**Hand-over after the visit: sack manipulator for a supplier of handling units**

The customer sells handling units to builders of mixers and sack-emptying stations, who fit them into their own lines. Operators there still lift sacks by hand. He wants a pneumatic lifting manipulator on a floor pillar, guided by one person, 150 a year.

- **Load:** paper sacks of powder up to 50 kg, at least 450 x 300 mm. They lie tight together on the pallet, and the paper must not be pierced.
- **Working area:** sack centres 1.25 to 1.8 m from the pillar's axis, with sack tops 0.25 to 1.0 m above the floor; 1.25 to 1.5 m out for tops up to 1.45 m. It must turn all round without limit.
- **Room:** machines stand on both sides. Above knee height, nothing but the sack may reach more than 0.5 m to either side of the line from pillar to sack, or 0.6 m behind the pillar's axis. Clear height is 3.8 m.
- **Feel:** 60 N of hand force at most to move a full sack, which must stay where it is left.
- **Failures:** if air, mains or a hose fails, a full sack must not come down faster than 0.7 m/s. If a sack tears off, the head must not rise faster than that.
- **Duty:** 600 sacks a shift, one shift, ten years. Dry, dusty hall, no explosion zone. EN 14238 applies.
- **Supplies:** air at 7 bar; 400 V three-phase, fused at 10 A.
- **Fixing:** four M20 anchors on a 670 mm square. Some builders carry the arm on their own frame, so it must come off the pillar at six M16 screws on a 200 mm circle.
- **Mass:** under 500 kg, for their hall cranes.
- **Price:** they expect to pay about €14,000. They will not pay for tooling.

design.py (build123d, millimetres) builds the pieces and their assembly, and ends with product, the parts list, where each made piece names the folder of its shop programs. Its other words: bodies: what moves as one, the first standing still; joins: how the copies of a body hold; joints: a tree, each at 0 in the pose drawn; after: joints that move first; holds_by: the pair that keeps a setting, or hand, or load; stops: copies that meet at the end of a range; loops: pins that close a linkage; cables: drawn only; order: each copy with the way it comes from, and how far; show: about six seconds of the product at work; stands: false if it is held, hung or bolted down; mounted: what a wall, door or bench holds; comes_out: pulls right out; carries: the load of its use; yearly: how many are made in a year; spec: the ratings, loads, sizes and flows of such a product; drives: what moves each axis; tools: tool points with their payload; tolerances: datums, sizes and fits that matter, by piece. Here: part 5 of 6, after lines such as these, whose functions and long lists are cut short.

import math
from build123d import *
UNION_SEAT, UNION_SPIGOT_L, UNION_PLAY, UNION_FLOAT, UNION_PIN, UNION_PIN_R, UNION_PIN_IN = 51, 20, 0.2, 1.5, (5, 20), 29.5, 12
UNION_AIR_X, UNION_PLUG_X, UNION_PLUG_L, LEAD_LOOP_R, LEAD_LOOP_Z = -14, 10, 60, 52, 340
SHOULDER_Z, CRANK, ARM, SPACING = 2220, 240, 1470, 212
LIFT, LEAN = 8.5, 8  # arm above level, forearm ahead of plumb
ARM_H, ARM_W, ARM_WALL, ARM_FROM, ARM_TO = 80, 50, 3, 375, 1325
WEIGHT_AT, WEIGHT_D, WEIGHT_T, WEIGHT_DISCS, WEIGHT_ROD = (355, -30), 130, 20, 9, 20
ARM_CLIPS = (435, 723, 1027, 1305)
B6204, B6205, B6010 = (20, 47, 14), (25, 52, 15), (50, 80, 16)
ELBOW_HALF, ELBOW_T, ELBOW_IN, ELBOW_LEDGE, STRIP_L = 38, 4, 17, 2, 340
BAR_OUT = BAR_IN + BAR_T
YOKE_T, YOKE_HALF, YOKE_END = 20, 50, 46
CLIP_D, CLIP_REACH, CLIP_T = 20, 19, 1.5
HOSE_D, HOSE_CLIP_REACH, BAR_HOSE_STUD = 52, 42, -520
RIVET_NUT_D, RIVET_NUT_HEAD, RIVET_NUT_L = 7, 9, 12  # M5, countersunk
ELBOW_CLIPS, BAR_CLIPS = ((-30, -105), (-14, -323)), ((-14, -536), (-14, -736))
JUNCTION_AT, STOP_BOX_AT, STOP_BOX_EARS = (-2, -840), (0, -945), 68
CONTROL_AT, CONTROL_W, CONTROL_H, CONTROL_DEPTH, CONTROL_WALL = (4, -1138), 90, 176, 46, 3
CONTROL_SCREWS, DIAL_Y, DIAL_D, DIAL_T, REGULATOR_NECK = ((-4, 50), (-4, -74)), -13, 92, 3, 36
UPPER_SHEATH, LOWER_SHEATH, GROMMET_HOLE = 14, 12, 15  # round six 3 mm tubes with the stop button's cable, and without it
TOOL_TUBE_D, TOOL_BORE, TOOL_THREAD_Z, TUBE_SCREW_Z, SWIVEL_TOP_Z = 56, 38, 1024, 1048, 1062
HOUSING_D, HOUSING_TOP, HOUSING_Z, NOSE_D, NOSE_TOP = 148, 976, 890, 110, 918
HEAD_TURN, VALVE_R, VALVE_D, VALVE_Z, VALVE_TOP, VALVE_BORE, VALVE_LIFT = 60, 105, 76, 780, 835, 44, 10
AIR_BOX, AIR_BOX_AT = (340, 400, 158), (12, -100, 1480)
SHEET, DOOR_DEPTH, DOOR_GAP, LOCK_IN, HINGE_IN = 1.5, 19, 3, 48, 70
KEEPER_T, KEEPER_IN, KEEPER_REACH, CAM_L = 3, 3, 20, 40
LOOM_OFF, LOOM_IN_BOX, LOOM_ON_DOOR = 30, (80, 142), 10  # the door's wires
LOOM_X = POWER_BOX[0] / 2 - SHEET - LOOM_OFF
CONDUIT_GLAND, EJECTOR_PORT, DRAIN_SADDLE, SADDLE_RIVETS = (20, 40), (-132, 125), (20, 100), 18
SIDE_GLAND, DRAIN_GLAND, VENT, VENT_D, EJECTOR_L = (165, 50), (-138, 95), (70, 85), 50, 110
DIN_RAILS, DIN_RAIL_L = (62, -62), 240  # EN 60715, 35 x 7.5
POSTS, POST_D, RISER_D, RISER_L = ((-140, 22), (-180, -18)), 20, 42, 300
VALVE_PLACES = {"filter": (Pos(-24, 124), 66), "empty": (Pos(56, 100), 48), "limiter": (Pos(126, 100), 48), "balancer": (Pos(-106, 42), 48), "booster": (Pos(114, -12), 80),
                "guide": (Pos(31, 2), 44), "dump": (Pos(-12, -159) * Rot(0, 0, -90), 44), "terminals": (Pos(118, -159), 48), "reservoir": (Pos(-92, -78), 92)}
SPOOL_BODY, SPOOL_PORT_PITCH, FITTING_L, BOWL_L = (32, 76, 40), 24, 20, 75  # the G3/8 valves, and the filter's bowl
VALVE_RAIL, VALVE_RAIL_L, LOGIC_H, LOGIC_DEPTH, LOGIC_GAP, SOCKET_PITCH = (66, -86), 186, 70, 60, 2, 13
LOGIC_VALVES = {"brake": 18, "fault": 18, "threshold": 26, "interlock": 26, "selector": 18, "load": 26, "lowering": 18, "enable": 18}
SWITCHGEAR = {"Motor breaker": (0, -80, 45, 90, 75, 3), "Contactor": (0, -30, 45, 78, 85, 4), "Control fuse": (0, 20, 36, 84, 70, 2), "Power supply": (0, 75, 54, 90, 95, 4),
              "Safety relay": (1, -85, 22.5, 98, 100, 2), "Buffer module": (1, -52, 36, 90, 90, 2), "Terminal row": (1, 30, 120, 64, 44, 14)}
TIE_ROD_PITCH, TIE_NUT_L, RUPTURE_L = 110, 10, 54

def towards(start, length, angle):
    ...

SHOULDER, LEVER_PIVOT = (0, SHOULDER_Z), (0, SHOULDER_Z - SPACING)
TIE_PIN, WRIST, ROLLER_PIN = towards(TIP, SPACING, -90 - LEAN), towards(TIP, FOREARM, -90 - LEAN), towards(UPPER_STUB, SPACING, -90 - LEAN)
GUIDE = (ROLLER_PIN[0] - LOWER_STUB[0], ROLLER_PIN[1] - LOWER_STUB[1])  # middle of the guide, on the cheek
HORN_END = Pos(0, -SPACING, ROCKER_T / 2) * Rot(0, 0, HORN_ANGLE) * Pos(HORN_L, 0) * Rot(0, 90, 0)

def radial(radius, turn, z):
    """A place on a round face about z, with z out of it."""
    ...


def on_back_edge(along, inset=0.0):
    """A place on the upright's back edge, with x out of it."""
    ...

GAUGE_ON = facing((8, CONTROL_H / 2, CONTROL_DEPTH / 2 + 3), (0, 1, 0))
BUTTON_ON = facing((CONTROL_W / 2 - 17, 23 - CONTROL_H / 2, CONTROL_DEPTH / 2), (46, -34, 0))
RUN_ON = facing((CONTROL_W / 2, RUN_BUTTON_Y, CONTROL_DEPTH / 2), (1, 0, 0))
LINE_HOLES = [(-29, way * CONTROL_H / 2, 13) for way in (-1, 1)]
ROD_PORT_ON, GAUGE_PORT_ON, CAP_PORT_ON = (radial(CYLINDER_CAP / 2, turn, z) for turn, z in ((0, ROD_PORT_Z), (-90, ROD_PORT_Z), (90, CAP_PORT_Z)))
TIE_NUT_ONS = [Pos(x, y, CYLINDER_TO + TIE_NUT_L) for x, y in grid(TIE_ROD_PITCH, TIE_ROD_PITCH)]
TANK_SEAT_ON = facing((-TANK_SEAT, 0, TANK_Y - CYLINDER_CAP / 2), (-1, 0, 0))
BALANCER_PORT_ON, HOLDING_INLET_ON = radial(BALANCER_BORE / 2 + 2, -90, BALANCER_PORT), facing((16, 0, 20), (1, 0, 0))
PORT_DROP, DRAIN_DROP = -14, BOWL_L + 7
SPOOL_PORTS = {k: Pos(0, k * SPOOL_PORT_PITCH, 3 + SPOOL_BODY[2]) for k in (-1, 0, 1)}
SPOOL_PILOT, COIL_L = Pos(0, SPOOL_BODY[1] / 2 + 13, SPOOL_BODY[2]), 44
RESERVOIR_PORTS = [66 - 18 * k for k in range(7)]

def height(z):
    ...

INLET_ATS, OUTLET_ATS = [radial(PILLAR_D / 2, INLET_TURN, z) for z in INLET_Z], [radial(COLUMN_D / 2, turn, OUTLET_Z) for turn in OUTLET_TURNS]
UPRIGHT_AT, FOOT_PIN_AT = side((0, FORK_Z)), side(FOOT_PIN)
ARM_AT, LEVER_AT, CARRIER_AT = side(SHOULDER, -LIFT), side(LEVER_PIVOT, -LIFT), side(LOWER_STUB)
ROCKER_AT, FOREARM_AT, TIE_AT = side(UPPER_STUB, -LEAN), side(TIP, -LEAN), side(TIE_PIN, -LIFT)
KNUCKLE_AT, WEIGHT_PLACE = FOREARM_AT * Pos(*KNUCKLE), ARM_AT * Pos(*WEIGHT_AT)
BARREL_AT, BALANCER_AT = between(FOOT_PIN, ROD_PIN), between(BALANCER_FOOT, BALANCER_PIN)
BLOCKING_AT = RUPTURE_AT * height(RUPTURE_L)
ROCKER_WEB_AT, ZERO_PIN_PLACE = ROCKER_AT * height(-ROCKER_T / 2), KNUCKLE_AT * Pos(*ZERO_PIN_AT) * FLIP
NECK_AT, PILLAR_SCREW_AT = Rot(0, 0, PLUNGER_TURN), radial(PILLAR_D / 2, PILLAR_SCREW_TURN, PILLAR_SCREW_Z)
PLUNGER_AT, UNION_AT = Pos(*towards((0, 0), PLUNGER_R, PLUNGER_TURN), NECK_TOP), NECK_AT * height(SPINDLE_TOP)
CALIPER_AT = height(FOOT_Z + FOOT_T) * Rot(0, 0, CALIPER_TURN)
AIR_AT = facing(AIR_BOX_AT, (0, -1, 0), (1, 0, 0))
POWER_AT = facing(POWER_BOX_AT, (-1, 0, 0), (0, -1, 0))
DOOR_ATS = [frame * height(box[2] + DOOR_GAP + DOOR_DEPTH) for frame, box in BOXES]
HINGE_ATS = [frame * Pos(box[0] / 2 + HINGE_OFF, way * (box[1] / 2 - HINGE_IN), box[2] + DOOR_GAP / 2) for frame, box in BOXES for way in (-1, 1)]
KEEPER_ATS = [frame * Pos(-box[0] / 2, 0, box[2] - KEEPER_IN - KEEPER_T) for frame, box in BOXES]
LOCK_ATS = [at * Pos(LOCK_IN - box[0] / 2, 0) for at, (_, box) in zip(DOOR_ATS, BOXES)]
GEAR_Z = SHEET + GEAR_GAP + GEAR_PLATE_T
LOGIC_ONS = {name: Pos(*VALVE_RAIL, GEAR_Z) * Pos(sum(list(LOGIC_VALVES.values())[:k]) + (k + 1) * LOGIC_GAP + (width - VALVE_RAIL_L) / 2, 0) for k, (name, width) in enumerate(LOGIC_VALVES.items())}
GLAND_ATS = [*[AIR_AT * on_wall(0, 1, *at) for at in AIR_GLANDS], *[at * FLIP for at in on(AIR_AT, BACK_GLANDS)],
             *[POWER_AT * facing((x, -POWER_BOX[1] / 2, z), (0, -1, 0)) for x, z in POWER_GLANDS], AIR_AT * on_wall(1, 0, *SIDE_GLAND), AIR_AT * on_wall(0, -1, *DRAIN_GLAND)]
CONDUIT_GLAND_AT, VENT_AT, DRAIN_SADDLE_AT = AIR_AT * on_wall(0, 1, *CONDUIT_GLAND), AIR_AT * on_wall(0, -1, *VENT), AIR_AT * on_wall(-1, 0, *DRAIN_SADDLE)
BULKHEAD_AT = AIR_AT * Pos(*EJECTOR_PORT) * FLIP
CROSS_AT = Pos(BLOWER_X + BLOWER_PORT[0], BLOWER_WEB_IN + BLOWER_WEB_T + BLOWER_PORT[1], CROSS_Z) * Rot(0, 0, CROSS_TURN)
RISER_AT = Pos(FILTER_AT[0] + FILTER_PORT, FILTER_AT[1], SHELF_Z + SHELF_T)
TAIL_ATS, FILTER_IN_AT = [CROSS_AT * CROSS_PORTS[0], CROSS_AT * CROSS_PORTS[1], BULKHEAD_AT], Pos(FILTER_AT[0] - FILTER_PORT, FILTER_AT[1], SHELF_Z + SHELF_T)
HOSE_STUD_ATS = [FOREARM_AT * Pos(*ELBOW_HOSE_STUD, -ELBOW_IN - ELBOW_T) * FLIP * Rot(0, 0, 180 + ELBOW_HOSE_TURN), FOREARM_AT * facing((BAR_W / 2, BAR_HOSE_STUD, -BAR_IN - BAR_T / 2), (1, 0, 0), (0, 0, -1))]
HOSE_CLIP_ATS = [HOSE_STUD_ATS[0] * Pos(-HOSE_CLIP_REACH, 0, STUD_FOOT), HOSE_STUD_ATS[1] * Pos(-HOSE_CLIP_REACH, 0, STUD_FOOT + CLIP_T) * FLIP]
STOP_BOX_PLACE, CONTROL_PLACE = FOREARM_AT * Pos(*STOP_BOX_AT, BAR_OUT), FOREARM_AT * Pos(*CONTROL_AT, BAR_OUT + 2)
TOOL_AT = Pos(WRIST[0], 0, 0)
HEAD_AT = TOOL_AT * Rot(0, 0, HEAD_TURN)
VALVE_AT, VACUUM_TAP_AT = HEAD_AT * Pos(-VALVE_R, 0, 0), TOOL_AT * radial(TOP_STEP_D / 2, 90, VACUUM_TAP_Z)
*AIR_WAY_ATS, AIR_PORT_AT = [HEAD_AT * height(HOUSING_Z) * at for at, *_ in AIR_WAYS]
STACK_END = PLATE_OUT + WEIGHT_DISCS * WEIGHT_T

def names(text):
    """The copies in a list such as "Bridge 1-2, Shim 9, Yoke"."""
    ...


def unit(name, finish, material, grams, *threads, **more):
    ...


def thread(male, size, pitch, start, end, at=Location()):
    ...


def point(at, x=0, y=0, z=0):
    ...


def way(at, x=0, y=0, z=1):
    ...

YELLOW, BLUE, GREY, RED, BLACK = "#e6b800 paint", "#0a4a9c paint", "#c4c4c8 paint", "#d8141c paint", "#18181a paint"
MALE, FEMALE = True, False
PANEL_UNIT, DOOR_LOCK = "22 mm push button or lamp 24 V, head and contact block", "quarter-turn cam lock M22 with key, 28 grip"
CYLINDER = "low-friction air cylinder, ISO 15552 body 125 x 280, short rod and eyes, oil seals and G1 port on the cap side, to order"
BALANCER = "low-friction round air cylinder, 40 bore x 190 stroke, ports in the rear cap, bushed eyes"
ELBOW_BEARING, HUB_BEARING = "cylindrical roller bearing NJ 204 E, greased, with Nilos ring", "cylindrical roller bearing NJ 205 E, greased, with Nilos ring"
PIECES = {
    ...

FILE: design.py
    "Control fuse": unit("two-pole fuse holder 400 V 2 A", "#d8d8d4 plastic", "plastic", 120),
    "Power supply": unit("power supply 400 V to 24 V 2.5 A", "#505458 plastic", "plastic", 400),
    "Safety relay": unit("safety relay 24 V, two channels", "#e0c020 plastic", "plastic", 190),
    "Buffer module": unit("capacitor buffer module 24 V, 0.5 A for 20 s", "#505458 plastic", "plastic", 260),
    "Terminal row": unit("row of 14 terminal blocks 2.5 mm2 with earth terminals", "#90949a plastic", "plastic", 150),
    "White lamp": unit(PANEL_UNIT, "#f0f0ec plastic", "plastic", 14, thread(MALE, 22, 1, 0, -14)),
    "Amber button": unit(PANEL_UNIT, "#d8b020 plastic", "plastic", 16, thread(MALE, 22, 1, 0, -14)),
    "Black button": unit(PANEL_UNIT, "black plastic", "plastic", 16, thread(MALE, 22, 1, 0, -14)),
    "Contact block": unit(PANEL_UNIT, "#505458 plastic", "plastic", 35, thread(FEMALE, 22, 1, 0, 14)),
    "Isolator plate": unit("isolator front plate, yellow", "#f0c800 plastic", "plastic", 20),
    "Isolator knob": unit("isolator handle, red", "#d8141c plastic", "plastic", 25, thread(MALE, 22, 1, -6, -20)),
    "Isolator switch": unit("three-pole isolator switch 400 V 16 A", "#505458 plastic", "plastic", 140, thread(FEMALE, 22, 1, 0, 14)),
    "Cylinder barrel": unit(CYLINDER, YELLOW, "aluminium", 9500, thread(FEMALE, 21, 1.814, 0, -14, ROD_PORT_ON), thread(FEMALE, 33, 2.309, 0, -16, CAP_PORT_ON),
                            *[thread(FEMALE, 12, 1.75, 0, -20, at) for at in TIE_NUT_ONS]),
    "Cylinder rod": unit(CYLINDER, "chrome", "steel", 4600),
    "Blocking valve": unit("2/2 blocking valve G1/2, air pilot, shut both ways by its spring, with bleed button", "aluminium", "aluminium", 130, thread(MALE, 21, 1.814, 0, -12)),
    "Rupture valve": unit("hose-rupture valve G1/2, self-acting, shuts above 240 l/min, with reset bleed", "aluminium", "aluminium", 90,
                          thread(MALE, 21, 1.814, 0, -12), thread(FEMALE, 21, 1.814, RUPTURE_L, RUPTURE_L - 14)),
    "Overspeed valve": unit("excess-flow angle valve G1 for oil, self-acting, shuts above 75 l/min, with 3 mm bypass bore", "aluminium", "aluminium", 320,
                            thread(MALE, 33, 2.309, 0, -14), thread(FEMALE, 33, 2.309, 0, -16, TANK_SEAT_ON)),
    "Oil tank": unit("air-oil tank 4.3 l, G1, with baffle and breather, filled with 3.7 l of ISO VG 15", YELLOW, "aluminium", 4900, thread(MALE, 33, 2.309, 0, -14)),
    "Holding valve": unit("banjo non-return valve G1/8 that relieves its outlet above 6.7 bar", "chrome", "brass", 35, thread(MALE, 10, 0.907, 0, -7)),
    "Balancer tube": unit(BALANCER, YELLOW, "aluminium", 560, thread(FEMALE, 10, 0.907, 0, -9, BALANCER_PORT_ON)),
    "Balancer rod": unit(BALANCER, "chrome", "steel", 380),
    "Clevis pin": unit("grooved clevis pin 10 x 70", "zinc steel", "steel", 50),
    "Clevis spacer": unit("spacer sleeve 16 x 10.3 x 19.5", "white plastic", "PA6", 3),
    "Clevis circlip": unit("DIN 471 circlip 10", "blackened steel", "spring steel", 1, flexible=True),
    "Reach bumper": unit("polyurethane buffer sleeve 30 x 16 x 20", "black rubber", "rubber", 12),
    "Rivet nut": unit("countersunk rivet nut M5", "zinc steel", "steel", 2, thread(FEMALE, 5, 0.8, -4, -RIVET_NUT_L)),
    "Shim": unit("DIN 988 shim rings 20 x 28, made up to fit, 2 nominal", "steel", "steel", 5),
    "Shaft shim": unit("DIN 988 shim rings 25 x 35, made up to fit, 1 nominal", "steel", "steel", 4),
    "Elbow bearing inner": unit(ELBOW_BEARING, "steel", "steel", 30),
    "Elbow bearing outer": unit(ELBOW_BEARING, "steel", "steel", 82),
    "Hub bearing inner": unit(HUB_BEARING, "steel", "steel", 40),
    "Hub bearing outer": unit(HUB_BEARING, "steel", "steel", 100),
    "Hub circlip": unit("DIN 472 circlip 52", "blackened steel", "spring steel", 8, flexible=True),
    "Boss circlip": unit("DIN 472 circlip 47", "blackened steel", "spring steel", 6, flexible=True),
    "Weight rod": unit("threaded rod M20 x 500", YELLOW, "steel", 1050, thread(MALE, 20, 2.5, 0, 2 * (STACK_END + 37))),
    "Weight nut": unit("ISO 7040 nylon-insert nut M20", YELLOW, "steel", 70, thread(FEMALE, 20, 2.5, 0, 24)),
    "Track roller inner": unit("track roller bearing 20 x 47 x 16, sealed", "steel", "steel", 40),
    "Track roller outer": unit("track roller bearing 20 x 47 x 16, sealed", "steel", "steel", 120),
    "Conduit clip": unit("P-clip 20 mm", "zinc steel", "steel", 8),
    "Knuckle washer": unit("DIN 6796 conical spring washer 20", "blackened steel", "spring steel", 50),  # pressed flat by 110 kN; the knuckle then holds 1,000 N m, and work asks 300
    "Knuckle nut": unit("ISO 7040 nylon-insert nut M20", "zinc steel", "steel", 70, thread(FEMALE, 20, 2.5, 0, 24)),
    "Zero pin": unit("ISO 8735 hardened pull-out dowel 8 m6 x 100", "steel", "steel", 38),
    "Wrist bush": unit("flanged plain bush 16 x 18 x 22, PTFE-lined bronze", "bronze", "bronze", 12),
    "Wrist stop pin": unit("ISO 8734 hardened dowel pin 10 x 28", "steel", "steel", 17),
    "Wrist screw": unit("ISO 7379 shoulder screw 16 x 25, M12, thread lock", "zinc steel", "steel", 90, thread(MALE, 12, 1.75, 0, -18)),
    "Conduit junction": unit("conduit end fitting 20 mm", "black plastic", "PA6", 25),
    "Stop button base": unit("emergency stop button box, two contacts 24 V", "black plastic", "plastic", 80),
    "Stop button cover": unit("emergency stop button box, two contacts 24 V", "#e6b800 plastic", "plastic", 45),
    "Stop button": unit("emergency stop button box, two contacts 24 V", "#d8141c plastic", "plastic", 25),
    "Balance regulator": unit("panel-mount precision regulator G1/8", "aluminium", "aluminium", 150, thread(MALE, REGULATOR_NECK, 1.5, 0, 24)),
    "Balance knob": unit("panel-mount precision regulator G1/8", "#d8141c plastic", "plastic", 15),
    "Regulator nut": unit("panel nut M36x1.5", "black plastic", "PA6", 12, thread(FEMALE, REGULATOR_NECK, 1.5, 0, 16)),
    "Vacuum gauge": unit("vacuum indicator, 50 mm", "#d4d4d8 plastic", "plastic", 40, thread(MALE, 12, 1, 0, -12)),
    "Release button": unit("3/2 push button valve M12", "black plastic", "plastic", 20, thread(MALE, 12, 1, 0, -14)),
    "Run button": unit("3/2 push button valve M12, spring return", "black plastic", "plastic", 20, thread(MALE, 12, 1, 0, -14)),
    "Panel nut": unit("panel nut M12x1", "brass", "brass", 3, thread(FEMALE, 12, 1, 0, 4)),
    "Swivel bearing inner": unit("ball bearing 6010-2RS", "steel", "steel", 90),
    "Swivel bearing outer": unit("ball bearing 6010-2RS", "steel", "steel", 170),
    "Swivel nut": unit("self-locking bearing nut M50x1.5", "steel", "steel", 140, thread(FEMALE, B6010[0], 1.5, 0, 11)),
    "Air fitting": unit("push-in fitting M6 for 6 mm tube", "chrome", "brass", 6, thread(MALE, 6, 1, 0, -5)),
    "Vacuum tap fitting": unit("push-in fitting M6 for 4 mm tube", "chrome", "brass", 6, thread(MALE, 6, 1, 0, -5)),
    "Release actuator": unit("round air cylinder, 32 bore x 10 stroke, spring return", BLACK, "aluminium", 260, thread(MALE, 22, 1.5, 0, -12), thread(FEMALE, 6, 1, 0, -8, radial(19, 90, 101))),
    "Release rod": unit("round air cylinder, 32 bore x 10 stroke, spring return", "chrome", "steel", 90, thread(MALE, 10, 1.5, VALVE_Z - 7 - VALVE_TOP, VALVE_Z + 18 - VALVE_TOP)),
    "Screen spacer": unit("spacer sleeve 16 x 8.4 x 5", "stainless steel", "stainless steel", 6),
    "Sack": unit("paper sack of powder", "#dcd8e0 plastic", "paper", 15000, prop=True),
}
PIECES["Tool tube"]["threads"] = [thread(MALE, TOOL_TUBE_D, 2, 0, SWIVEL_TOP_Z - TOOL_THREAD_Z)]
PIECES["Swivel top"]["threads"] = [thread(FEMALE, TOOL_TUBE_D, 2, TOOL_THREAD_Z - HOUSING_TOP, SWIVEL_TOP_Z - HOUSING_TOP)]

AIR_GEAR = "Filter regulator, Pilot regulator 1-3, Booster regulator, Guide valve, Dump valve, Terminal block, Reservoir"
LOGIC_GEAR = ", ".join(f"{name.title()} valve" for name in LOGIC_VALVES)
POWER_GEAR = "Motor breaker, Contactor, Control fuse, Power supply, Safety relay, Buffer module, Terminal row"

BODIES = {
    "base": "Base plate",
    "column": "Column tube, Slew bearing cup 1-2, Union rotor, Column gland 1-2, Foot plate, Cylinder lug 1-2, Foot pin, Brake caliper, Caliper screw 1-2, Fork base, Column cap, "
              "Cap screw 1-4, Upright 1-2, Stop plate 1-2, Fork web, Buffer hub 1-4, Lift buffer 1-4, Buffer bolt 1-4, Cover rim 1-2, Cover face 1-2, Cover lug 1-4, Cover screw 1-4, "
              "Main shaft 1-2, End washer 1-6, Thread-locked end screw 1-6, Outer sleeve 1-4, Shaft shim 1-4, Lever sleeve, Link sleeve 1-2, Hub sleeve, Shaft bearing inner 1-4, Hub bearing inner 1-2, "
              "Beam bottom, Beam top, Beam web, Blower web, Box mount, Mount screw 1-2, Blower, Blower screw 1-4, Vacuum check valve, Vacuum cross, Relief valve, Hose tail 1-2, Shelf post 1-2, Filter shelf, Shelf screw 1-2, "
              "Vacuum filter, Filter screw 1-4, Riser, Hose cuff, Cuff clamp 1-2, Hose clamp 1-4, Balancer lug 1-2, Clevis pin 1, Clevis spacer 1-2, Clevis circlip 1, Cabinet rib 1-2, Cabinet plate, Weld nut 1-8, Air cabinet, Power box, "
              "Air hinge lug 1-2, Power hinge lug 1-2, Hinge pin 1-4, Air lock keeper, Power lock keeper, Stand-off bolt 1-8, Cabinet screw 1-8, Air gear plate, Power gear plate, Cabinet gland 1-9, Gland nut 1-9, "
              "Conduit gland, Conduit nut, Cabinet vent, Vent nut, Drain saddle, Saddle rivet 1-2, Bulkhead tail, Ejector, Whistle, "
              f"{AIR_GEAR}, Valve screw 1-18, Throttle valve, Valve rail, Valve rail screw 1-2, {LOGIC_GEAR}, "
              f"DIN rail 1-2, DIN rail screw 1-4, {POWER_GEAR}, Earth stud 1, Earth terminal 1, Earth nut 1, Loom saddle 1",
    "air door": "Air door, Air door seal, Air door lug 1-2, Lock housing 1, Lock nut 1",
    "air cam": "Lock plug 1, Lock cam 1",
    "power door": "Power door, Power door seal, Power door lug 1-2, Lock housing 2, Lock nut 2, Earth stud 2, Earth terminal 2, Earth nut 2, Loom saddle 2, "
                  "White lamp 1-2, Amber button 1-3, Black button, Contact block 1-6, Isolator plate, Isolator knob, Isolator switch",
    "power cam": "Lock plug 2, Lock cam 2",
    "balancer tube": "Balancer tube, Holding valve",
    "balancer rod": "Balancer rod",
    "barrel": "Cylinder barrel, Rupture valve, Blocking valve, Overspeed valve, Oil tank, Tank strap, Strap bolt 1-2",
    "piston": "Cylinder rod",
    "levers": "Lever 1-2, Rod pin, Rod sleeve 1-2, Eye bush, End washer 7-8, Thread-locked end screw 7-8, Shaft bearing outer 1-2, Pivot bearing outer 5-6",
    "near link": "Upper link 1, Shaft bearing outer 3, Pivot bearing outer 7",
    "far link": "Upper link 2, Shaft bearing outer 4, Pivot bearing outer 8",
    "carrier": "Near cheek, Far cheek, Bridge 1-2, Bridge screw 1-12, Guide rail 1-4, Rail screw 1-16, Rail dowel 1-8, Bumper stud 1-4, Reach bumper 1-4, Stub pin 1-4, Shim 9-16, Pivot bearing inner 5-8, End washer 9-12, Thread-locked end screw 9-12",
    "arm": "Arm tube, Arm plate 1-2, Arm fork 1-2, Arm hub, Hub circlip 1-2, Hub bearing outer 1-2, Weight core, Weight disc 1-18, Weight rod, Weight nut 1-2, Pivot pin 1-2, "
           "End washer 13-14, Thread-locked end screw 13-14, Pivot bearing inner 1-2, Elbow bearing inner 1-2, Boss sleeve 1, Boss sleeve 3, Shim 1-2, Shim 5-6, Conduit clip 1-4, Clip screw 1-4, Rivet nut 1-4, "
           "Clevis pin 2, Clevis spacer 3-4, Clevis circlip 2",
    "rocker": "Rocker web, Fold buffer, Pivot boss 1-2, Boss circlip 1-4, Pivot bearing outer 1-4",
    "tie": "Tie tube, Tie fork 1-4, Roller pin, Roller sleeve 1-2, Track roller inner 1-2, Shim 17-18, Pad spring 1-2, Drag pad 1-2, Pivot pin 3, End washer 15, Thread-locked end screw 15, "
           "Pivot bearing inner 3-4, Elbow bearing inner 3-4, Boss sleeve 2, Boss sleeve 4, Shim 3-4, Shim 7-8",
    "near roller": "Track roller outer 1",
    "far roller": "Track roller outer 2",
    "elbow": "Elbow plate 1-2, Elbow strip 1-2, Elbow gusset 1-2, Pivot boss 3-4, Boss circlip 5-8, Elbow bearing outer 1-4, Middle eye, Friction disc 1-2, Conduit clip 5-6, Clip screw 5-6, Rivet nut 5-6, Hose clip stud 1, Hose clip 1, Hose clip nut 1",
    "forearm": "Outer eye 1-2, Stop bar 1-2, Knuckle bolt, Knuckle washer, Knuckle nut, Knuckle cap, Cap set screw, Knuckle lug 1-2, Near bar, Far bar, Bar spacer, Wrist lug 1-2, "
               "Wrist bush 1-2, Wrist stop pin 1-2, Conduit clip 7-8, Clip screw 7-8, Rivet nut 7-13, Conduit junction, Stop button base, Stop button cover, Stop button, Fitting screw 1-3, Control plate, "
               "Control housing, Control screw 1-2, Dial, Balance regulator, Regulator nut, Vacuum gauge, Release button, Run button, Panel nut 1-3, Grommet 1-2, Hose clip stud 2, Hose clip 2, Hose clip nut 2",
    "zero pin": "Zero pin",
    "knob": "Balance knob",
    "tool": "Yoke, Wrist screw 1-2, Tool tube, Tool hose clamp, Swivel top, Tube set screw, Top O-ring, Swivel screw 1-6, Swivel housing, Wall plug, Cross hole plug, Swivel bearing outer 1-2, Air fitting 1, Vacuum tap fitting",
    "head": "Swivel shaft, Swivel bearing inner 1-2, Swivel O-ring 1-2, Swivel nut, Passage plug, Air fitting 2-3, Flange gasket, Valve body, Head screw 1-4, Valve foot, Valve stub, Valve barrel, "
            "Release actuator, Suction plate, Screen, Screen spacer 1-4, Suction screw 1-4, Rim frame, Lip frame, Frame screw 1-14, Suction lip, Sack",
    "poppet": "Release rod, Poppet, Poppet seal, Poppet nut",
}


def joined(how, *pairs):
    """Each of the first list's copies with each of the second's."""
    return [[a, b, how] for first, second in pairs for a in names(first) for b in names(second)]


def paired(how, first, second):
    return [[a, b, how] for a, b in zip(names(first), names(second))]


JOINS = [
    # MAG fillet welds in steel, with 309L wire at the stainless posts; TIG on the cabinets, the covers and the valve body.
    # Screws without a lock nut are set with medium thread lock, and threads that carry air with sealant.
    *joined("weld", ("Pillar", "Base plate, Pillar flange"), ("Base plate", "Earth stud 3"), ("Chain gusset, Gusset 1-3", "Base plate, Pillar"), ("Spindle", "Neck flange"),
            ("Column tube", "Foot plate, Fork base, Beam bottom, Beam top, Beam web, Blower web, Cabinet rib 1-2"), ("Foot plate", "Cylinder lug 1-2"), ("Fork base", "Upright 1-2, Fork web"),
            ("Upright 1", "Stop plate 1, Fork web, Cover lug 1-2"), ("Upright 2", "Stop plate 2, Fork web, Cover lug 3-4"), ("Beam bottom, Beam top", "Beam web, Blower web, Box mount"),
            ("Fork web", "Balancer lug 1-2"), ("Beam top", "Shelf post 1-2"), ("Cabinet plate", "Cabinet rib 1-2, Weld nut 1-4"), ("Box mount", "Weld nut 5-8"),
            ("Air cabinet", "Air hinge lug 1-2, Air lock keeper"), ("Power box", "Power hinge lug 1-2, Power lock keeper, Earth stud 1"), ("Air door", "Air door lug 1-2"), ("Power door", "Power door lug 1-2, Earth stud 2"),
            ("Near cheek", "Bumper stud 1-2"), ("Far cheek", "Bumper stud 3-4"),
            ("Arm tube", "Arm plate 1-2, Arm fork 1-2"), ("Arm hub", "Arm plate 1-2"), ("Rocker web", "Pivot boss 1-2"), ("Tie tube", "Tie fork 1-4"),
            ("Elbow plate 1-2", "Elbow strip 1-2, Elbow gusset 1-2, Pivot boss 3-4, Middle eye"), ("Middle eye", "Elbow gusset 1-2"), ("Elbow strip 1", "Elbow gusset 1"),
            ("Outer eye 1", "Knuckle lug 1, Stop bar 1-2"), ("Outer eye 2", "Knuckle lug 2"),
            ("Near bar", "Knuckle lug 1, Wrist lug 1, Bar spacer"), ("Far bar", "Knuckle lug 2, Wrist lug 2, Bar spacer"), ("Yoke", "Tool tube"), ("Valve body", "Valve foot, Valve stub"), ("Valve stub", "Valve barrel")),
    *paired("weld", "Cover rim 1-2, Elbow plate 2, Far bar", "Cover face 1-2, Hose clip stud 1-2"),
    *joined("press", ("Column tube", "Slew bearing cup 1-2"), ("Spindle", "Slew bearing cone 1, Union pin"), ("Lever 1", "Shaft bearing outer 1, Pivot bearing outer 5"), ("Lever 2", "Shaft bearing outer 2, Pivot bearing outer 6"),
            ("Upper link 1", "Shaft bearing outer 3, Pivot bearing outer 7"), ("Upper link 2", "Shaft bearing outer 4, Pivot bearing outer 8"), ("Arm hub", "Hub bearing outer 1-2"),
            ("Pivot boss 1", "Pivot bearing outer 1-2"), ("Pivot boss 2", "Pivot bearing outer 3-4"), ("Pivot boss 3", "Elbow bearing outer 1-2"), ("Pivot boss 4", "Elbow bearing outer 3-4"),
            ("Near cheek", "Stub pin 1, Stub pin 3, Rail dowel 1-4"), ("Far cheek", "Stub pin 2, Stub pin 4, Rail dowel 5-8"),
            *[(f"Guide rail {k}", f"Rail dowel {2 * k - 1}-{2 * k}") for k in range(1, 5)], ("Swivel housing", "Swivel bearing outer 1-2"), ("Riser", "Hose cuff")),
    *paired("press", "Wrist lug 1-2", "Wrist bush 1-2"), *paired("press", "Wrist lug 1-2", "Wrist stop pin 1-2"), *paired("press", "Air hinge lug 1-2, Power hinge lug 1-2", "Hinge pin 1-4"),
    *joined("glue", ("Air door seal", "Air door"), ("Power door seal", "Power door"), ("Friction disc 1-2", "Middle eye"), ("Poppet seal", "Poppet"), ("Suction lip", "Lip frame"), ("Riser", "Vacuum filter")),
    *paired("clamp", "Hose clamp 1-4, Tool hose clamp", "Hose tail 1-2, Bulkhead tail, Vacuum filter, Tool tube"), *joined("clamp", ("Cuff clamp 1-2", "Hose cuff")),
    *paired("glue", "Bumper stud 1-4, Power box, Power door", "Reach bumper 1-4, Loom saddle 1-2"),
    *joined("crimp", ("Arm tube", "Rivet nut 1-4"), ("Elbow plate 1", "Rivet nut 5-6"), ("Near bar", "Rivet nut 7-13")),
    ["Hose chain-1", "Chain gusset-1", "linked"],
    *joined("snap", ("DIN rail 1", "Motor breaker, Contactor, Control fuse, Power supply"), ("DIN rail 2", "Safety relay, Buffer module, Terminal row"), ("Valve rail", LOGIC_GEAR)),
]

NEAR, FAR, ABOVE, BELOW, FRONT, BACK = [0, -1, 0], [0, 1, 0], [0, 0, 1], [0, 0, -1], [-1, 0, 0], [1, 0, 0]


def put(text, direction=None, travel=40):
    return {"put": names(text), **({"from": direction, "travel": travel} if direction else {})}


def lead(text, *moves):
    """Put in along several straight moves, given from its place outward."""
    return {"put": names(text), "path": list(moves)}


def group(name, *steps):
    return {"group": name, "steps": list(steps)}


def both(text, first, travel=40):
    """Like parts from the near side, then from the far side: the copies numbered first and first + 1."""
    return [put(", ".join(f"{name} {first + k}" for name in text.split(", ")), direction, travel) for k, direction in enumerate((NEAR, FAR))]


def one_by_one(text, places, travel=40):
    return [{"put": [copy], "from": way(at), "travel": travel} for copy, at in zip(names(text), places)]


def boss_bearings(k, kind, first):
    return [*both("Boss circlip", 2 * k - 1), put(f"Boss sleeve {k}", NEAR, 60), *both(f"{kind} bearing inner, {kind} bearing outer", first)]


def link(name, plate, large, small, inside):
    return group(name, put(plate), put(f"Shaft bearing inner {large}, Shaft bearing outer {large}", inside), put(f"Pivot bearing inner {small}, Pivot bearing outer {small}", inside))


def cheek(name, plate, k, inside):
    return group(name, put(plate), put(f"Bumper stud {2 * k + 1}-{2 * k + 2}", inside), put(f"Stub pin {k + 1}, Stub pin {k + 3}", inside), put(f"Guide rail {2 * k + 1}-{2 * k + 2}", inside),
                 put(f"Rail screw {8 * k + 1}-{8 * k + 8}", inside), put(f"Rail dowel {4 * k + 1}-{4 * k + 4}", inside), put(f"Reach bumper {2 * k + 1}-{2 * k + 2}", inside))


def door_lock(k, outside, inside):
    return [put(f"Lock housing {k}, Lock plug {k}", outside), put(f"Lock nut {k}", inside), put(f"Lock cam {k}", inside)]


def hang(box, k):
    """A door goes in with its cam under the keeper, and then down onto its hinges."""
    at = KEEPER_ATS[k]
    return {**lead(f"@{box} door", way(at, 15, 0, 0), way(at, 0, 0, 60)), "turn": {"at": point(at, KEEPER_REACH), "axis": BELOW, "angle": 3}}


def earthing(k, direction):
    return [put(f"Earth {part} {k}", direction, 15) for part in ("stud", "terminal", "nut")]


UP_FOREARM, DOWN_FOREARM = way(FOREARM_AT, 0, 1, 0), way(FOREARM_AT, 0, -1, 0)
ORDER = [
    put("Base plate"), put("Pillar", ABOVE), put("Chain gusset, Gusset 1-3", ABOVE), put("Pillar flange", ABOVE), *earthing(3, ABOVE),
    # The two leads are joined to valve and socket through the opening in the base plate, before it is anchored
    put("Shut-off valve, Mains socket", way(INLET_ATS[0])), put("Pillar screw", way(PILLAR_SCREW_AT)), put("Anchor 1-4", ABOVE), put("Anchor washer 1-4", ABOVE, 60), put("Anchor nut 1-4", ABOVE, 60),
    group("neck", put("Spindle"), put("Neck flange", BELOW, 60), put("Union pin", ABOVE)), put("@neck", ABOVE), put("Flange bolt 1-6", ABOVE),
    group("brake disc", put("Brake disc"), put("Parking plunger", BELOW), put("Plunger nut", ABOVE)), put("@brake disc", ABOVE, 550), put("Disc screw 1-6", ABOVE),
    put("Cone ring", ABOVE, 440), put("Slew seal", ABOVE, 430), put("Slew bearing cone 1", ABOVE, 430),
    group("cabinet plate", put("Cabinet plate"), put("Weld nut 1-4", FAR)), group("box mount", put("Box mount"), put("Weld nut 5-8", BACK, 60), put("Mount screw 1-2", NEAR)),
    group("column", put("Column tube"), put("Foot plate", BELOW), put("Cylinder lug 1-2", ABOVE), put("Cabinet rib 1-2", NEAR), put("@cabinet plate", NEAR),
          put("Beam bottom", FRONT), put("Beam web, Blower web", FRONT), put("Beam top", FRONT), put("@box mount", FRONT, 70), put("Shelf post 1-2", ABOVE, 15),
          put("Fork base", ABOVE), put("Upright 1-2", ABOVE), put("Fork web", BACK), put("Balancer lug 1-2", BACK), put("Stop plate 1-2", ABOVE, 450), put("Cover lug 1-2", NEAR), put("Cover lug 3-4", FAR),
          put("Slew bearing cup 1", BELOW, 110), put("Slew bearing cup 2", ABOVE, 180)),
    put("@column", ABOVE, 500), put("Slew bearing cone 2", ABOVE, 180), put("Slew nut", ABOVE, 150),
    # The leads are drawn up above the fork and plugged into the union, which is then lowered without turning; their slack hangs in the pillar
    group("union", put("Union stator, Union rotor"), put("Union plug", BELOW)), put("@union", ABOVE, 210), put("Column cap", ABOVE), put("Cap screw 1-4", ABOVE),
    *one_by_one("Column gland 1-2", OUTLET_ATS, 15),
    put("Brake caliper", way(CALIPER_AT, 1, 0, 0), 50), put("Caliper screw 1-2", ABOVE),
    put("Lift buffer 1-2", FAR), put("Buffer hub 1-2", FAR), put("Buffer bolt 1-2", NEAR, 45), put("Lift buffer 3-4", NEAR), put("Buffer hub 3-4", NEAR), put("Buffer bolt 3-4", FAR, 45),

    group("rocker", put("Rocker web"), put("Pivot boss 1-2", NEAR), *boss_bearings(1, "Pivot", 1), *boss_bearings(2, "Pivot", 3), put("Fold buffer", way(ROCKER_WEB_AT * HORN_END))),
    group("tie", put("Tie tube"), put("Tie fork 1, Tie fork 3", NEAR), put("Tie fork 2, Tie fork 4", FAR)),
    # The gussets are welded to the eye from both sides, before the plates shut them in
    group("eye", put("Middle eye"), put("Elbow gusset 1-2", UP_FOREARM)),
    group("elbow", put("Elbow plate 2"), put("Elbow strip 1-2", NEAR), put("@eye", NEAR, 60), put("Elbow plate 1", NEAR), put("Pivot boss 3-4", NEAR, 60),
          put("Hose clip stud 1", FAR), *boss_bearings(3, "Elbow", 1), *boss_bearings(4, "Elbow", 3), *both("Friction disc", 1)),
    cheek("near cheek", "Near cheek", 0, FAR), cheek("far cheek", "Far cheek", 1, NEAR),
    link("near lever", "Lever 1", 1, 5, FAR), link("far lever", "Lever 2", 2, 6, NEAR), link("near link", "Upper link 1", 3, 7, FAR), link("far link", "Upper link 2", 4, 8, NEAR),
    # The hub is welded to its two plates and bored before the tube is welded in
    group("pantograph", put("Arm hub"), *both("Arm plate", 1), put("Arm tube", way(ARM_AT, -1, 0, 0), 110), *both("Arm fork", 1),
          *both("Hub circlip", 1), put("Hub sleeve", NEAR, 90), *both("Hub bearing inner, Hub bearing outer", 1),
          put("@rocker", DOWN_FOREARM, 100), put("@elbow", way(ARM_AT, -1, 0, 0), 100), lead("@tie", way(ARM_AT, 0, -70, 0), way(ARM_AT, 100, 0, 0), [0, -100, 0]),
          put("Shim 1-2, Shim 5-6", UP_FOREARM, 70), put("Shim 3-4", DOWN_FOREARM, 50), put("Shim 7-8", way(ARM_AT, -1, 0, 0), 60),
          put("Pivot pin 1-3", NEAR, 70), put("End washer 13-15", FAR), put("Thread-locked end screw 13-15", FAR),
          put("Roller pin", NEAR, 130), *both("Roller sleeve", 1), *both("Track roller inner, Track roller outer", 1), *both("Shim", 17), *both("Pad spring", 1), *both("Drag pad", 1),
          put("@near cheek", NEAR), put("@far cheek", FAR), put("Bridge 1", ABOVE), put("Bridge screw 1-6", ABOVE), put("Bridge 2", BELOW), put("Bridge screw 7-12", BELOW),
          *both("Shim", 9), *both("Shim", 11), *both("Link sleeve", 1), put("@near lever", NEAR), put("Lever sleeve", FAR), put("@far lever", FAR), put("@near link", NEAR), put("@far link", FAR),
          *both("Shim", 13), *both("Shim", 15), *both("End washer", 9), *both("End washer", 11), *both("Thread-locked end screw", 9), *both("Thread-locked end screw", 11), *both("Outer sleeve", 1), *both("Outer sleeve", 3)),
    # Two drifts, as long as the stacks, hold the sleeves in line while the pantograph is lowered. The shims fill what the welded fork leaves, and the shafts push the drifts out
    put("@pantograph", ABOVE, 400), put("Shaft shim 1-4", FRONT, 90), put("Main shaft 1-2", NEAR, 250), *both("End washer", 1), *both("End washer", 3), *both("Thread-locked end screw", 1), *both("Thread-locked end screw", 3),
    group("balancer", put("Balancer tube, Balancer rod"), put("Holding valve", NEAR)),
    put("@balancer", BACK), put("Clevis spacer 1-4", BACK), put("Clevis pin 1-2", NEAR, 80), put("Clevis circlip 1-2", FAR, 10),
    group("cylinder", put("Cylinder barrel, Cylinder rod"), put("Rupture valve", way(BLOCKING_AT)), put("Blocking valve", way(BLOCKING_AT)), put("Overspeed valve", FAR),
          *[put(part, way(BARREL_AT)) for part in ("Oil tank", "Tank strap", "Strap bolt 1-2")], put("Eye bush", NEAR, 50), *both("Rod sleeve", 1)),
    put("@cylinder", BACK, 120), put("Foot pin", FAR, 90), put("Rod pin", NEAR, 210), *both("End washer", 5), *both("End washer", 7), *both("Thread-locked end screw", 5), *both("Thread-locked end screw", 7),
    group("near cover", put("Cover rim 1"), put("Cover face 1", NEAR)), group("far cover", put("Cover rim 2"), put("Cover face 2", FAR)),
    put("@near cover", NEAR, 50), put("@far cover", FAR, 50), put("Cover screw 1-4", way(UPRIGHT_AT * on_back_edge(0), 1, 0, 0), 15),
    put("Weight core", ABOVE, 140), put("Weight rod", NEAR, 500), *[step for k in range(WEIGHT_DISCS) for step in both("Weight disc", 2 * k + 1, 230)], *both("Weight nut", 1),

    put("Blower", FAR), put("Blower screw 1-4", FAR, 20), put("Vacuum check valve", ABOVE, 20), put("Vacuum cross", ABOVE, 20), put("Relief valve", way(CROSS_AT, -1, 0, 0), 20), put("Hose tail 1", ABOVE, 20), put("Hose tail 2", way(CROSS_AT, 1, 0, 0), 20),
    *one_by_one("Hose clamp 1-2", TAIL_ATS, 20),
    group("filter", put("Filter shelf"), put("Vacuum filter", BELOW, 50), put("Filter screw 1-4", ABOVE), put("Hose clamp 4", ABOVE), put("Riser", ABOVE), put("Hose cuff", ABOVE), put("Cuff clamp 1", ABOVE, 60), put("Cuff clamp 2", ABOVE)),
    put("@filter", ABOVE, 10), put("Shelf screw 1-2", ABOVE, 25),

    group("air panel", put("Air gear plate"), put(AIR_GEAR, NEAR), put("Valve screw 1-18", NEAR), put("Throttle valve", NEAR), put("Valve rail", NEAR), put("Valve rail screw 1-2", NEAR), put(LOGIC_GEAR, NEAR)),
    group("air cabinet", put("Air cabinet"), put("Air hinge lug 1-2", BACK), put("Air lock keeper", NEAR), put("Cabinet gland 1-2, Conduit gland", ABOVE), put("Gland nut 1-2, Conduit nut", BELOW, 10),
          put("Cabinet gland 3-4, Bulkhead tail", FAR), put("Gland nut 3-4, Ejector", NEAR, 10), put("Whistle", NEAR, 10), put("Hose clamp 3", FAR),
          put("Cabinet gland 8", BACK), put("Gland nut 8", FRONT, 10), put("Cabinet gland 9, Cabinet vent", BELOW), put("Gland nut 9, Vent nut", ABOVE, 10), lead("Drain saddle", [30, 0, 0], [0, -90, 0]), put("Saddle rivet 1-2", FRONT, 10)),
    group("air door", put("Air door"), put("Air door lug 1-2", BACK), put("Air door seal", FAR), *door_lock(1, NEAR, FAR)),
    put("@air cabinet", NEAR), put("Stand-off bolt 1-4", NEAR), put("@air panel", NEAR, 160), put("Cabinet screw 1-4", NEAR),
    hang("air", 0), put("Hinge pin 1-2", ABOVE, 25),
    group("power panel", put("Power gear plate"), put("DIN rail 1-2", FRONT), put("DIN rail screw 1-4", FRONT), put(POWER_GEAR, FRONT)),
    group("power box", put("Power box"), put("Power hinge lug 1-2", NEAR), put("Power lock keeper", FRONT), *earthing(1, FRONT), put("Cabinet gland 5-7", BELOW), put("Gland nut 5-7", ABOVE, 10)),
    group("power door", put("Power door"), put("Power door lug 1-2", NEAR), *earthing(2, BACK), put("Loom saddle 2", BACK), put("Power door seal", BACK), *door_lock(2, FRONT, BACK),
          put("White lamp 1-2, Amber button 1-3, Black button, Isolator plate", FRONT), put("Isolator knob", FRONT), put("Contact block 1-6, Isolator switch", BACK)),
    put("@power box", FRONT), put("Stand-off bolt 5-8", FRONT), put("@power panel", FRONT, 175), put("Cabinet screw 5-8", FRONT), put("Loom saddle 1", FRONT, 60),
    hang("power", 1), put("Hinge pin 3-4", ABOVE, 25),

    group("fork", put("Bar spacer"), put("Near bar", NEAR), put("Far bar", FAR), put("Knuckle lug 1-2", UP_FOREARM), put("Wrist lug 1-2", DOWN_FOREARM), *both("Outer eye", 1, 80), put("Stop bar 1-2", NEAR, 120), put("Hose clip stud 2", way(HOSE_STUD_ATS[1])),
          put("Wrist bush 1, Wrist stop pin 1", FAR, 30), put("Wrist bush 2, Wrist stop pin 2", NEAR, 30)),
    put("@fork", DOWN_FOREARM, 80), put("Knuckle bolt", FAR, 210), put("Knuckle washer", NEAR, 50), put("Knuckle nut", NEAR), put("Zero pin", FAR, 110),
    put("Knuckle cap", NEAR, 60), put("Cap set screw", way(KNUCKLE_AT, 1, 0, 0), 12),
    group("controls", put("Control housing"), put("Grommet 1", DOWN_FOREARM, 10), put("Grommet 2", UP_FOREARM, 10), put("Balance regulator, Balance knob", FAR, 90), put("Dial", NEAR, 60), put("Regulator nut", NEAR, 60),
          put("Vacuum gauge", UP_FOREARM), put("Release button", way(CONTROL_PLACE * BUTTON_ON)), put("Panel nut 1", DOWN_FOREARM, 12), put("Panel nut 2", way(CONTROL_PLACE * BUTTON_ON, 0, 0, -1), 12),
          put("Run button", way(CONTROL_PLACE * RUN_ON)), put("Panel nut 3", way(CONTROL_PLACE * RUN_ON, 0, 0, -1), 12)),
    put("Rivet nut 1-4", way(ARM_AT, 0, 1, 0)), put("Rivet nut 5-13", NEAR),
    put("Control plate", NEAR), put("@controls", NEAR), put("Control screw 1-2", NEAR, 60), put("Conduit junction, Stop button base, Stop button cover, Stop button", NEAR), put("Fitting screw 1-3", NEAR),
    put("Conduit clip 1-4", way(ARM_AT, 0, 1, 0)), put("Clip screw 1-4", way(ARM_AT, 0, 1, 0)), put("Conduit clip 5-8", NEAR), put("Clip screw 5-8", NEAR),
    *one_by_one("Hose clip 1-2", HOSE_STUD_ATS, 60), *one_by_one("Hose clip nut 1-2", HOSE_STUD_ATS, 15),

    group("valve", put("Valve body"), put("Valve foot", BELOW), put("Valve stub", way(HEAD_AT, -1, 0, 0), 20), put("Valve barrel", way(HEAD_AT, -1, 0, 0), 20),
          put("Release actuator, Release rod", ABOVE, 70), put("Poppet nut", BELOW), put("Poppet seal", BELOW), put("Poppet", BELOW), put("Air fitting 3", way(HEAD_AT, 0, 1, 0))),
    group("suction plate", put("Suction plate"), put("Lip frame", BELOW), put("Rim frame", ABOVE), put("Frame screw 1-14", ABOVE), put("Suction lip", BELOW)),
    group("swivel housing", put("Swivel housing"), *one_by_one("Wall plug, Cross hole plug", AIR_WAY_ATS, 10), put("Air fitting 1", way(AIR_PORT_AT))),
    group("swivel cap", put("Swivel top"), put("Top O-ring", BELOW, 20)),

    group("head", put("Swivel shaft"), put("Passage plug", BELOW), put("Air fitting 2", way(HEAD_AT, 0, 1, 0)), put("Swivel O-ring 1", ABOVE, 90), put("Swivel O-ring 2", ABOVE, 70),
          put("@swivel housing", ABOVE, 100), *[put(f"Swivel bearing inner {k}, Swivel bearing outer {k}", ABOVE, 60) for k in (1, 2)], put("Swivel nut", ABOVE),
          put("@swivel cap", ABOVE), put("Swivel screw 1-6", ABOVE), put("Vacuum tap fitting", FAR), put("Flange gasket", BELOW), put("@valve", BELOW, 110), put("Head screw 1-4", BELOW),
          put("@suction plate", BELOW), put("Screen spacer 1-4", BELOW), put("Screen", BELOW), put("Suction screw 1-4", BELOW)),
    group("tool tube", put("Tool tube"), put("Yoke", ABOVE, 80), put("Tool hose clamp", ABOVE)),
    put("@tool tube", DOWN_FOREARM, 100), *both("Wrist screw", 1, 50), put("@head", BELOW, 50), put("Tube set screw", FAR, 12), put("Sack", BELOW),
    {"put": ["Hose chain-1"], "in_place": "opened"},
]


def pivot(name, parent, child, at, **more):
    return {"name": name, "type": "hinge", "on": parent, "moves": child, "at": [at[0], 0, at[1]], "axis": FAR, **more}


def door_joints(box, k):
    """A cabinet's door and its lock."""
    return [{"name": f"{box} door", "type": "hinge", "on": "column", "moves": f"{box} door", "at": point(HINGE_ATS[2 * k]), "axis": ABOVE, "range": [0, 180], "after": {f"{box} lock": 90},
             "holds_by": [f"Lock cam-{k + 1}", f"{box.title()} lock keeper-1"]},
            {"name": f"{box} lock", "type": "hinge", "on": f"{box} door", "moves": f"{box} cam", "at": point(LOCK_ATS[k]), "axis": way(LOCK_ATS[k]), "range": [0, 90],
             "holds_by": [f"Lock plug-{k + 1}", f"Lock housing-{k + 1}"]}]


def loop(first, second, at, y=0):
    return {"between": [first, second], "at": [at[0], y, at[1]], "axis": FAR}


def work(seconds, lift, reach, **others):
    """A move of the arm, in which the tool stays plumb."""
    stub = towards(LEVER_PIVOT, -CRANK, -LIFT - lift)
    x, z = stub[0] + GUIDE[0] - reach - SHOULDER[0], stub[1] + GUIDE[1] - SHOULDER[1]
    span = math.hypot(x, z)
    lean = math.degrees(math.atan2(-x, -z) - math.acos((span ** 2 + SPACING ** 2 - CRANK ** 2) / (2 * span * SPACING)))
    values = {"lift": lift, "reach.slide": reach, "wrist": round(LEAN - lean, 1), **{name.replace("_", " "): value for name, value in others.items()}}
    return {"move": values, "seconds": seconds}


def run(body, frame, *stations):
    """Points of a cable's way in that frame; three more numbers give its direction there."""
    return [[body, point(frame, *s[:3]), *([way(frame, *s[3:])] if len(s) > 3 else [])] for s in stations]


def through(body, gland_at, inwards=True):
    """The way through a gland."""
    return run(body, gland_at, *[(0, 0, z, 0, 0, -1 if inwards else 1) for z in ((27, -10) if inwards else (-10, 27))])


def cable(d, finish, *runs):
    return {"d": d, "finish": finish, "through": [station for part in runs for station in part]}


def arch(d, finish, frame, start, end):
    """A short line between two ports that face the cabinet's door."""
    top = max(start[2], end[2]) + min(math.dist(start[:2], end[:2]) / 2, 55)
    return cable(d, finish, run("column", frame, (*start, 0, 0, 1), ((start[0] + end[0]) / 2, (start[1] + end[1]) / 2, top, end[0] - start[0], end[1] - start[1], 0), (*end, 0, 0, -1)))


def port(name, k, twin=-1):
    """A regulator's inlet (-1), outlet (1) or second outlet (0), a valve's ports, or one of the reservoir's seven. A logic valve's pilots are 2 and -2, and twin picks one of two sockets."""
    if name in LOGIC_VALVES:
        return point(LOGIC_ONS[name], twin * (LOGIC_VALVES[name] // SOCKET_PITCH - 1) * SOCKET_PITCH / 2, k * SOCKET_PITCH, LOGIC_DEPTH)
    at, pitch = height(GEAR_Z) * VALVE_PLACES[name][0], VALVE_PLACES[name][1]
    if name == "reservoir":
        return point(at, 0, RESERVOIR_PORTS[k], 92)
    if name == "terminals":
        return point(at, k * (pitch - 13) / 3, 0, 33)
    if name in ("guide", "dump"):
        return point(at * SPOOL_PORTS[k], 0, 0, FITTING_L)
    return point(at, k * (pitch - 1) / 2, PORT_DROP, 14 + (pitch - 13) / 2) if k else point(at, -22, -PORT_DROP, pitch - 10)


def pilot(name):
    """The pilot port of the booster or the guide valve, or the dump valve's plug."""
    at, pitch = height(GEAR_Z) * VALVE_PLACES[name][0], VALVE_PLACES[name][1]
    return point(at, 0, 0.8 * (pitch - 13) + 12, 3 + 0.82 * (pitch - 13)) if name == "booster" else point(at * SPOOL_PILOT, 0, 0, COIL_L * (name == "dump"))


def from_conduit(d, finish, k, end):
    """The k-th of the six tubes that the conduit brings into the air cabinet, or the cable in their middle."""
    (x, z), top, level = towards(CONDUIT_GLAND, 5 * (k < 6), 60 * k), AIR_BOX[1] / 2, 132 + 4 * k
    over_regulators = [(x + 10, 90, level, 0, -1, 0)] * (end[1] < 0)
    return cable(d, finish, run("column", AIR_AT, (x, top - 8, z, 0, -1, 0), (x, top - 40, z + 40), *over_regulators, (end[0], end[1] + 40, level - 8), (*end, *INTO)))


def by_the_side(k, start, over, *runs):
    """One of the two lines that leave the air cabinet by its side wall."""
    y, z = SIDE_GLAND
    return cable(4, NYLON, run("column", AIR_AT, (*start, *OUT_OF), *over, (122, y - 2, z + 30 - 6 * k)), through("column", GLAND_ATS[7] * Pos(*towards((0, 0), 2.5, 180 * k)), False), *runs)


def to_the_door(d, finish, k, start, *ends):
    """The k-th wire from a terminal to the power door; it runs along the hinge, where it twists as the door opens."""
    x, rise, (y, z) = LOOM_X + 7 * (1 - k % 3), 7 * (k // 3 - 1), LOOM_IN_BOX
    return cable(d, finish, run("column", POWER_AT, (*start, *OUT_OF), (start[0] + 20, start[1] + 10, 122), (x - 35, y + 40, z + rise), (x, y + 8, z + rise, 0, -1, 0), (x, y - 8, z + rise, 0, -1, 0)),
                 run("power door", DOOR_ATS[1], *[(x, LOOM_ON_DOOR + along, rise - SHEET - LOOM_OFF, 0, -1, 0) for along in (8, -8)], (x - 20, LOOM_ON_DOOR - 35, rise - 50), *ends))


def up_the_pillar(start, x, below):
    """A lead from the inlet to the union. Two loose turns in the pillar give it the slack to follow the union out of the column."""
    turn = [(*towards((0, 0), math.copysign(LEAD_LOOP_R, x), 60 * k), LEAD_LOOP_Z + 16 * k) for k in range(13)]
    return [*run("base", NECK_AT, (x, 0, start + 90, *OUT_OF), *turn, (x, 0, turn[-1][2] + 140, *OUT_OF)), *run("base", UNION_AT, (x, 0, -UNION_SPIGOT_L - below, *OUT_OF))]


def terminal(name, pole, row):
    """A terminal of the switchgear; row 1 is the upper one."""
    rail, x, width, high, depth, poles = SWITCHGEAR[name]
    return x + (pole + 0.5) * width / poles - width / 2, DIN_RAILS[rail] + row * (high + 45) / 4, GEAR_Z + 4 + 0.7 * depth


WORLD, HOSE, LEAD, TUBE, WIRE = Location(), "#6c6c74 plastic", "black rubber", "#2060c0 plastic", "#303030 plastic"
NYLON, EARTH = "#d8d8d4 plastic", "#70b020 plastic"
ON_ARM, ON_ELBOW, ON_BAR = ARM_H / 2 + CLIP_T + CLIP_D / 2, ELBOW_IN + ELBOW_T + CLIP_T + CLIP_D / 2, BAR_OUT + CLIP_T + CLIP_D / 2
IN_HOSE_CLIP, INTO, OUT_OF = HOSE_D / 2 + CLIP_T, (0, 0, -1), (0, 0, 1)

# Air, 7 bar: inlet hose > lockable shut-off valve, which vents all behind its check valve > union > filter regulator > reservoir > dump valve > booster > guide valve > blocking valve
#   > rupture valve > rod side of the cylinder. What the valves exhaust leaves the cabinet by the vent in its floor, and the filter's water by the drain line.
#   The selector rests on the empty pressure (1.45 bar). It passes that of the balance knob (4 bar for 50 kg, capped by the limiter) only while air reaches its pilot
#   through fault valve, lowering valve and threshold valve, in that order. The threshold valve and the gauge feel the vacuum at the head.
#   Hold to run: the guide valve joins booster and cylinder at full bore only while the enable valve has air both from the run button and from the lowering valve.
#   At rest it joins them through the throttle, which lets air out of the cylinder and none in: the arm stays, or, with the booster on the empty pressure, 50 kg sink at 0.25 m/s.
#   Under 20 kPa (a weak grip, a stopped blower, a lost sack, a pulled sense line) the threshold valve feeds the load valve, which sets the fault valve if the cylinder holds over 2 bar.
#   The fault valve stays set: the load sinks on the throttle, the ejector backs the vacuum and the whistle sounds, until the release actuator's air resets it.
#   The release button shuts the lowering valve, and the load sinks. It also feeds the interlock valve, which feels the cylinder itself and passes air to the release actuator
#   only under 1.65 bar, when less than 4 kg still hangs.
#   Three valves in the cylinders' own ports need neither signal nor supply. The rupture valve shuts if the feed hose fails, at the flow of 20 kg sinking at 0.6 m/s, or 50 kg at 0.4 m/s.
#   The overspeed valve shuts the oil in under the piston if the tool rises at 0.6 m/s; its bypass then lets the arm creep, at 0.06 m/s at most, until the surplus of lift is gone.
#   The holding valve keeps the balancer's 6.5 bar, or 720 N, when the third pilot regulator no longer feeds it.
#   The conduit takes six 3 mm lines (supply, knob, run button, release button, actuator, vacuum) and the stop button's cores.
# 400 V three-phase, 2.5 A, five cores with earth, from a feeder fused at 10 A: socket > slip ring > isolator > motor breaker > contactor > blower (1.9 A, thermal switch in the coil's circuit).
#   The earth core is bonded to the blower, the rails, and the studs on the base plate, in the power box and on its door.
# 24 V, 2.5 A, from the power supply behind the control fuse: door buttons and lamps, contactor coil (0.2 A) and, through the buffer module, safety relay (0.1 A), brake valve and dump valve (0.1 A each).
#   The stop button on the forearm, or the black one in the power box's door, drops the safety relay.
#   One channel vents the brake valve, which sets the slew brake and shuts the blocking valve both ways; the other vents the booster's supply.
#   The blower runs on, so that the sack stays. If the mains fails, the buffer module keeps both valves open for the time that the load takes to sink.
# Vacuum, 25 kPa: suction plate > swivel > tool tube > hose > riser > filter > cross > non-return valve > blower; the cross carries the relief valve and the hose to the ejector.
#   The three grey hoses are polyurethane spiral hose, which bends to a radius of one diameter.
CABLES = [
    # The arch over the riser holds the slack that the lowered arm draws out at full reach
    cable(HOSE_D, HOSE, run("column", RISER_AT, (0, 0, RISER_L + 4, *OUT_OF), (0, 0, RISER_L + 30, *OUT_OF)),
          run("column", WORLD, (-40, 215, 2075), (-100, 215, 2150), (-190, 215, 2155), (-260, 210, 2095), (-325, 205, 2010), (-435, 190, 1930)),
          run("carrier", WORLD, (-690, 155, 1880)), run("tie", WORLD, (-960, 105, 1960), (-1186, 64, 2093), (-1294, 62, 2136)),
          run("elbow", WORLD, (-1385, 60, 2138)), run("elbow", HOSE_CLIP_ATS[0], (0, 0, IN_HOSE_CLIP, 0, -1, 0)), run("forearm", FOREARM_AT, (54, -416, -28), (22, -470, -21)),
          run("forearm", HOSE_CLIP_ATS[1], (0, 0, IN_HOSE_CLIP, 0, 1, 0)), run("forearm", WORLD, (-1532, 14, 1845), (-1505, 6, 1735), (-1478, 8, 1573), (-1510, 6, 1415), (-1605, 0, 1310)),
          run("tool", TOOL_AT, (0, 0, WRIST[1] + YOKE_T + 25, *INTO), (0, 0, WRIST[1] + YOKE_T, *INTO))),
    cable(44, HOSE, run("column", TAIL_ATS[0], (0, 0, 12, *OUT_OF), (0, 0, 36, *OUT_OF)), run("column", WORLD, (-269, 112, 1817), (-312, 120, 1880), (-290, 135, 1945), (-217, 165, 1985), (-122, 200, 1955), (-84, 215, 1850)),
          run("column", FILTER_IN_AT, (0, 0, 30, *INTO), (0, 0, 8, *INTO))),
    cable(44, HOSE, run("column", TAIL_ATS[1], (0, 0, 12, *OUT_OF), (0, 0, 36, *OUT_OF)), run("column", WORLD, (-134, 8, 1669)), run("column", BULKHEAD_AT, (0, 0, 36, *INTO), (0, 0, 12, *INTO))),
    cable(CLIP_D, LEAD, run("column", AIR_AT, (CONDUIT_GLAND[0], AIR_BOX[1] / 2, CONDUIT_GLAND[1], 0, 1, 0)), run("column", CONDUIT_GLAND_AT, (0, 0, 27, 0, 0, 1)),
          run("column", WORLD, (62, -138, 1738), (104, -112, 1754), (110, -74, 1802), (104, -56, 1880), (126, -56, 2020), (168, -58, 2135), (140, -54, 2215)),
          run("arm", ARM_AT, (0, 40, 52), (-130, 22, 48), (-265, 51, 46), (-348, 58, 16), *[(-x, ON_ARM, 10, -1, 0, 0) for x in ARM_CLIPS[:1]], (-578, ON_ARM + 11, 10), *[(-x, ON_ARM, 10, -1, 0, 0) for x in ARM_CLIPS[1:]], (-ARM + 70, 52, 18), (-ARM + 14, 56, 38)),
          run("elbow", FOREARM_AT, (-46, 8, 46), (*ELBOW_CLIPS[0], ON_ELBOW, 0, -1, 0), (-66, -175, 34), (-82, -240, 34), (*ELBOW_CLIPS[1], ON_ELBOW, 0, -1, 0)),
          run("forearm", FOREARM_AT, (49, -410, 70), (10, -476, ON_BAR + 2), (*BAR_CLIPS[0], ON_BAR, 0, -1, 0), (-24, -630, ON_BAR), (*BAR_CLIPS[1], ON_BAR, 0, -1, 0), (JUNCTION_AT[0] - 6, JUNCTION_AT[1] + 24, BAR_OUT + 12, 0, -1, 0))),
    cable(UPPER_SHEATH, LEAD, run("forearm", FOREARM_AT, (JUNCTION_AT[0] - 6, JUNCTION_AT[1] - 18, BAR_OUT + 12, 0, -1, 0)), run("forearm", STOP_BOX_PLACE, (-32, 24, 18, 0, -1, 0))),
    cable(LOWER_SHEATH, LEAD, run("forearm", STOP_BOX_PLACE, (-32, -24, 18, 0, -1, 0)), run("forearm", CONTROL_PLACE, (*LINE_HOLES[1], 0, -1, 0), (-28, 50, 14), (-14, DIAL_Y + 18, 20))),
    *[cable(3, TUBE, run("forearm", CONTROL_PLACE, (-6, DIAL_Y + 22, CONTROL_DEPTH / 2 + z, 0, 1, 0)), run("forearm", CONTROL_PLACE * height(z) * RUN_ON, (0, 0, -14, *OUT_OF))) for z in (-2.5, 2.5)],
    cable(4, LEAD, run("forearm", CONTROL_PLACE, (GAUGE_ON.position.X, CONTROL_H / 2 - 12, GAUGE_ON.position.Z, 0, -1, 0), (20, 40, 12), (-10, 0, 4), (-30, -45, 10)),
          run("forearm", CONTROL_PLACE * Pos(-3.2, 0), (*LINE_HOLES[0], 0, -1, 0)), run("forearm", FOREARM_AT, (-40, -1250, BAR_OUT - 4), (-46, -1262, 36)),
          run("tool", TOOL_AT, (-50, 24, WRIST[1] + 25), (-42, 36, 1080), (-16, 88, 1025)), run("tool", VACUUM_TAP_AT, (0, 0, 15, *INTO))),
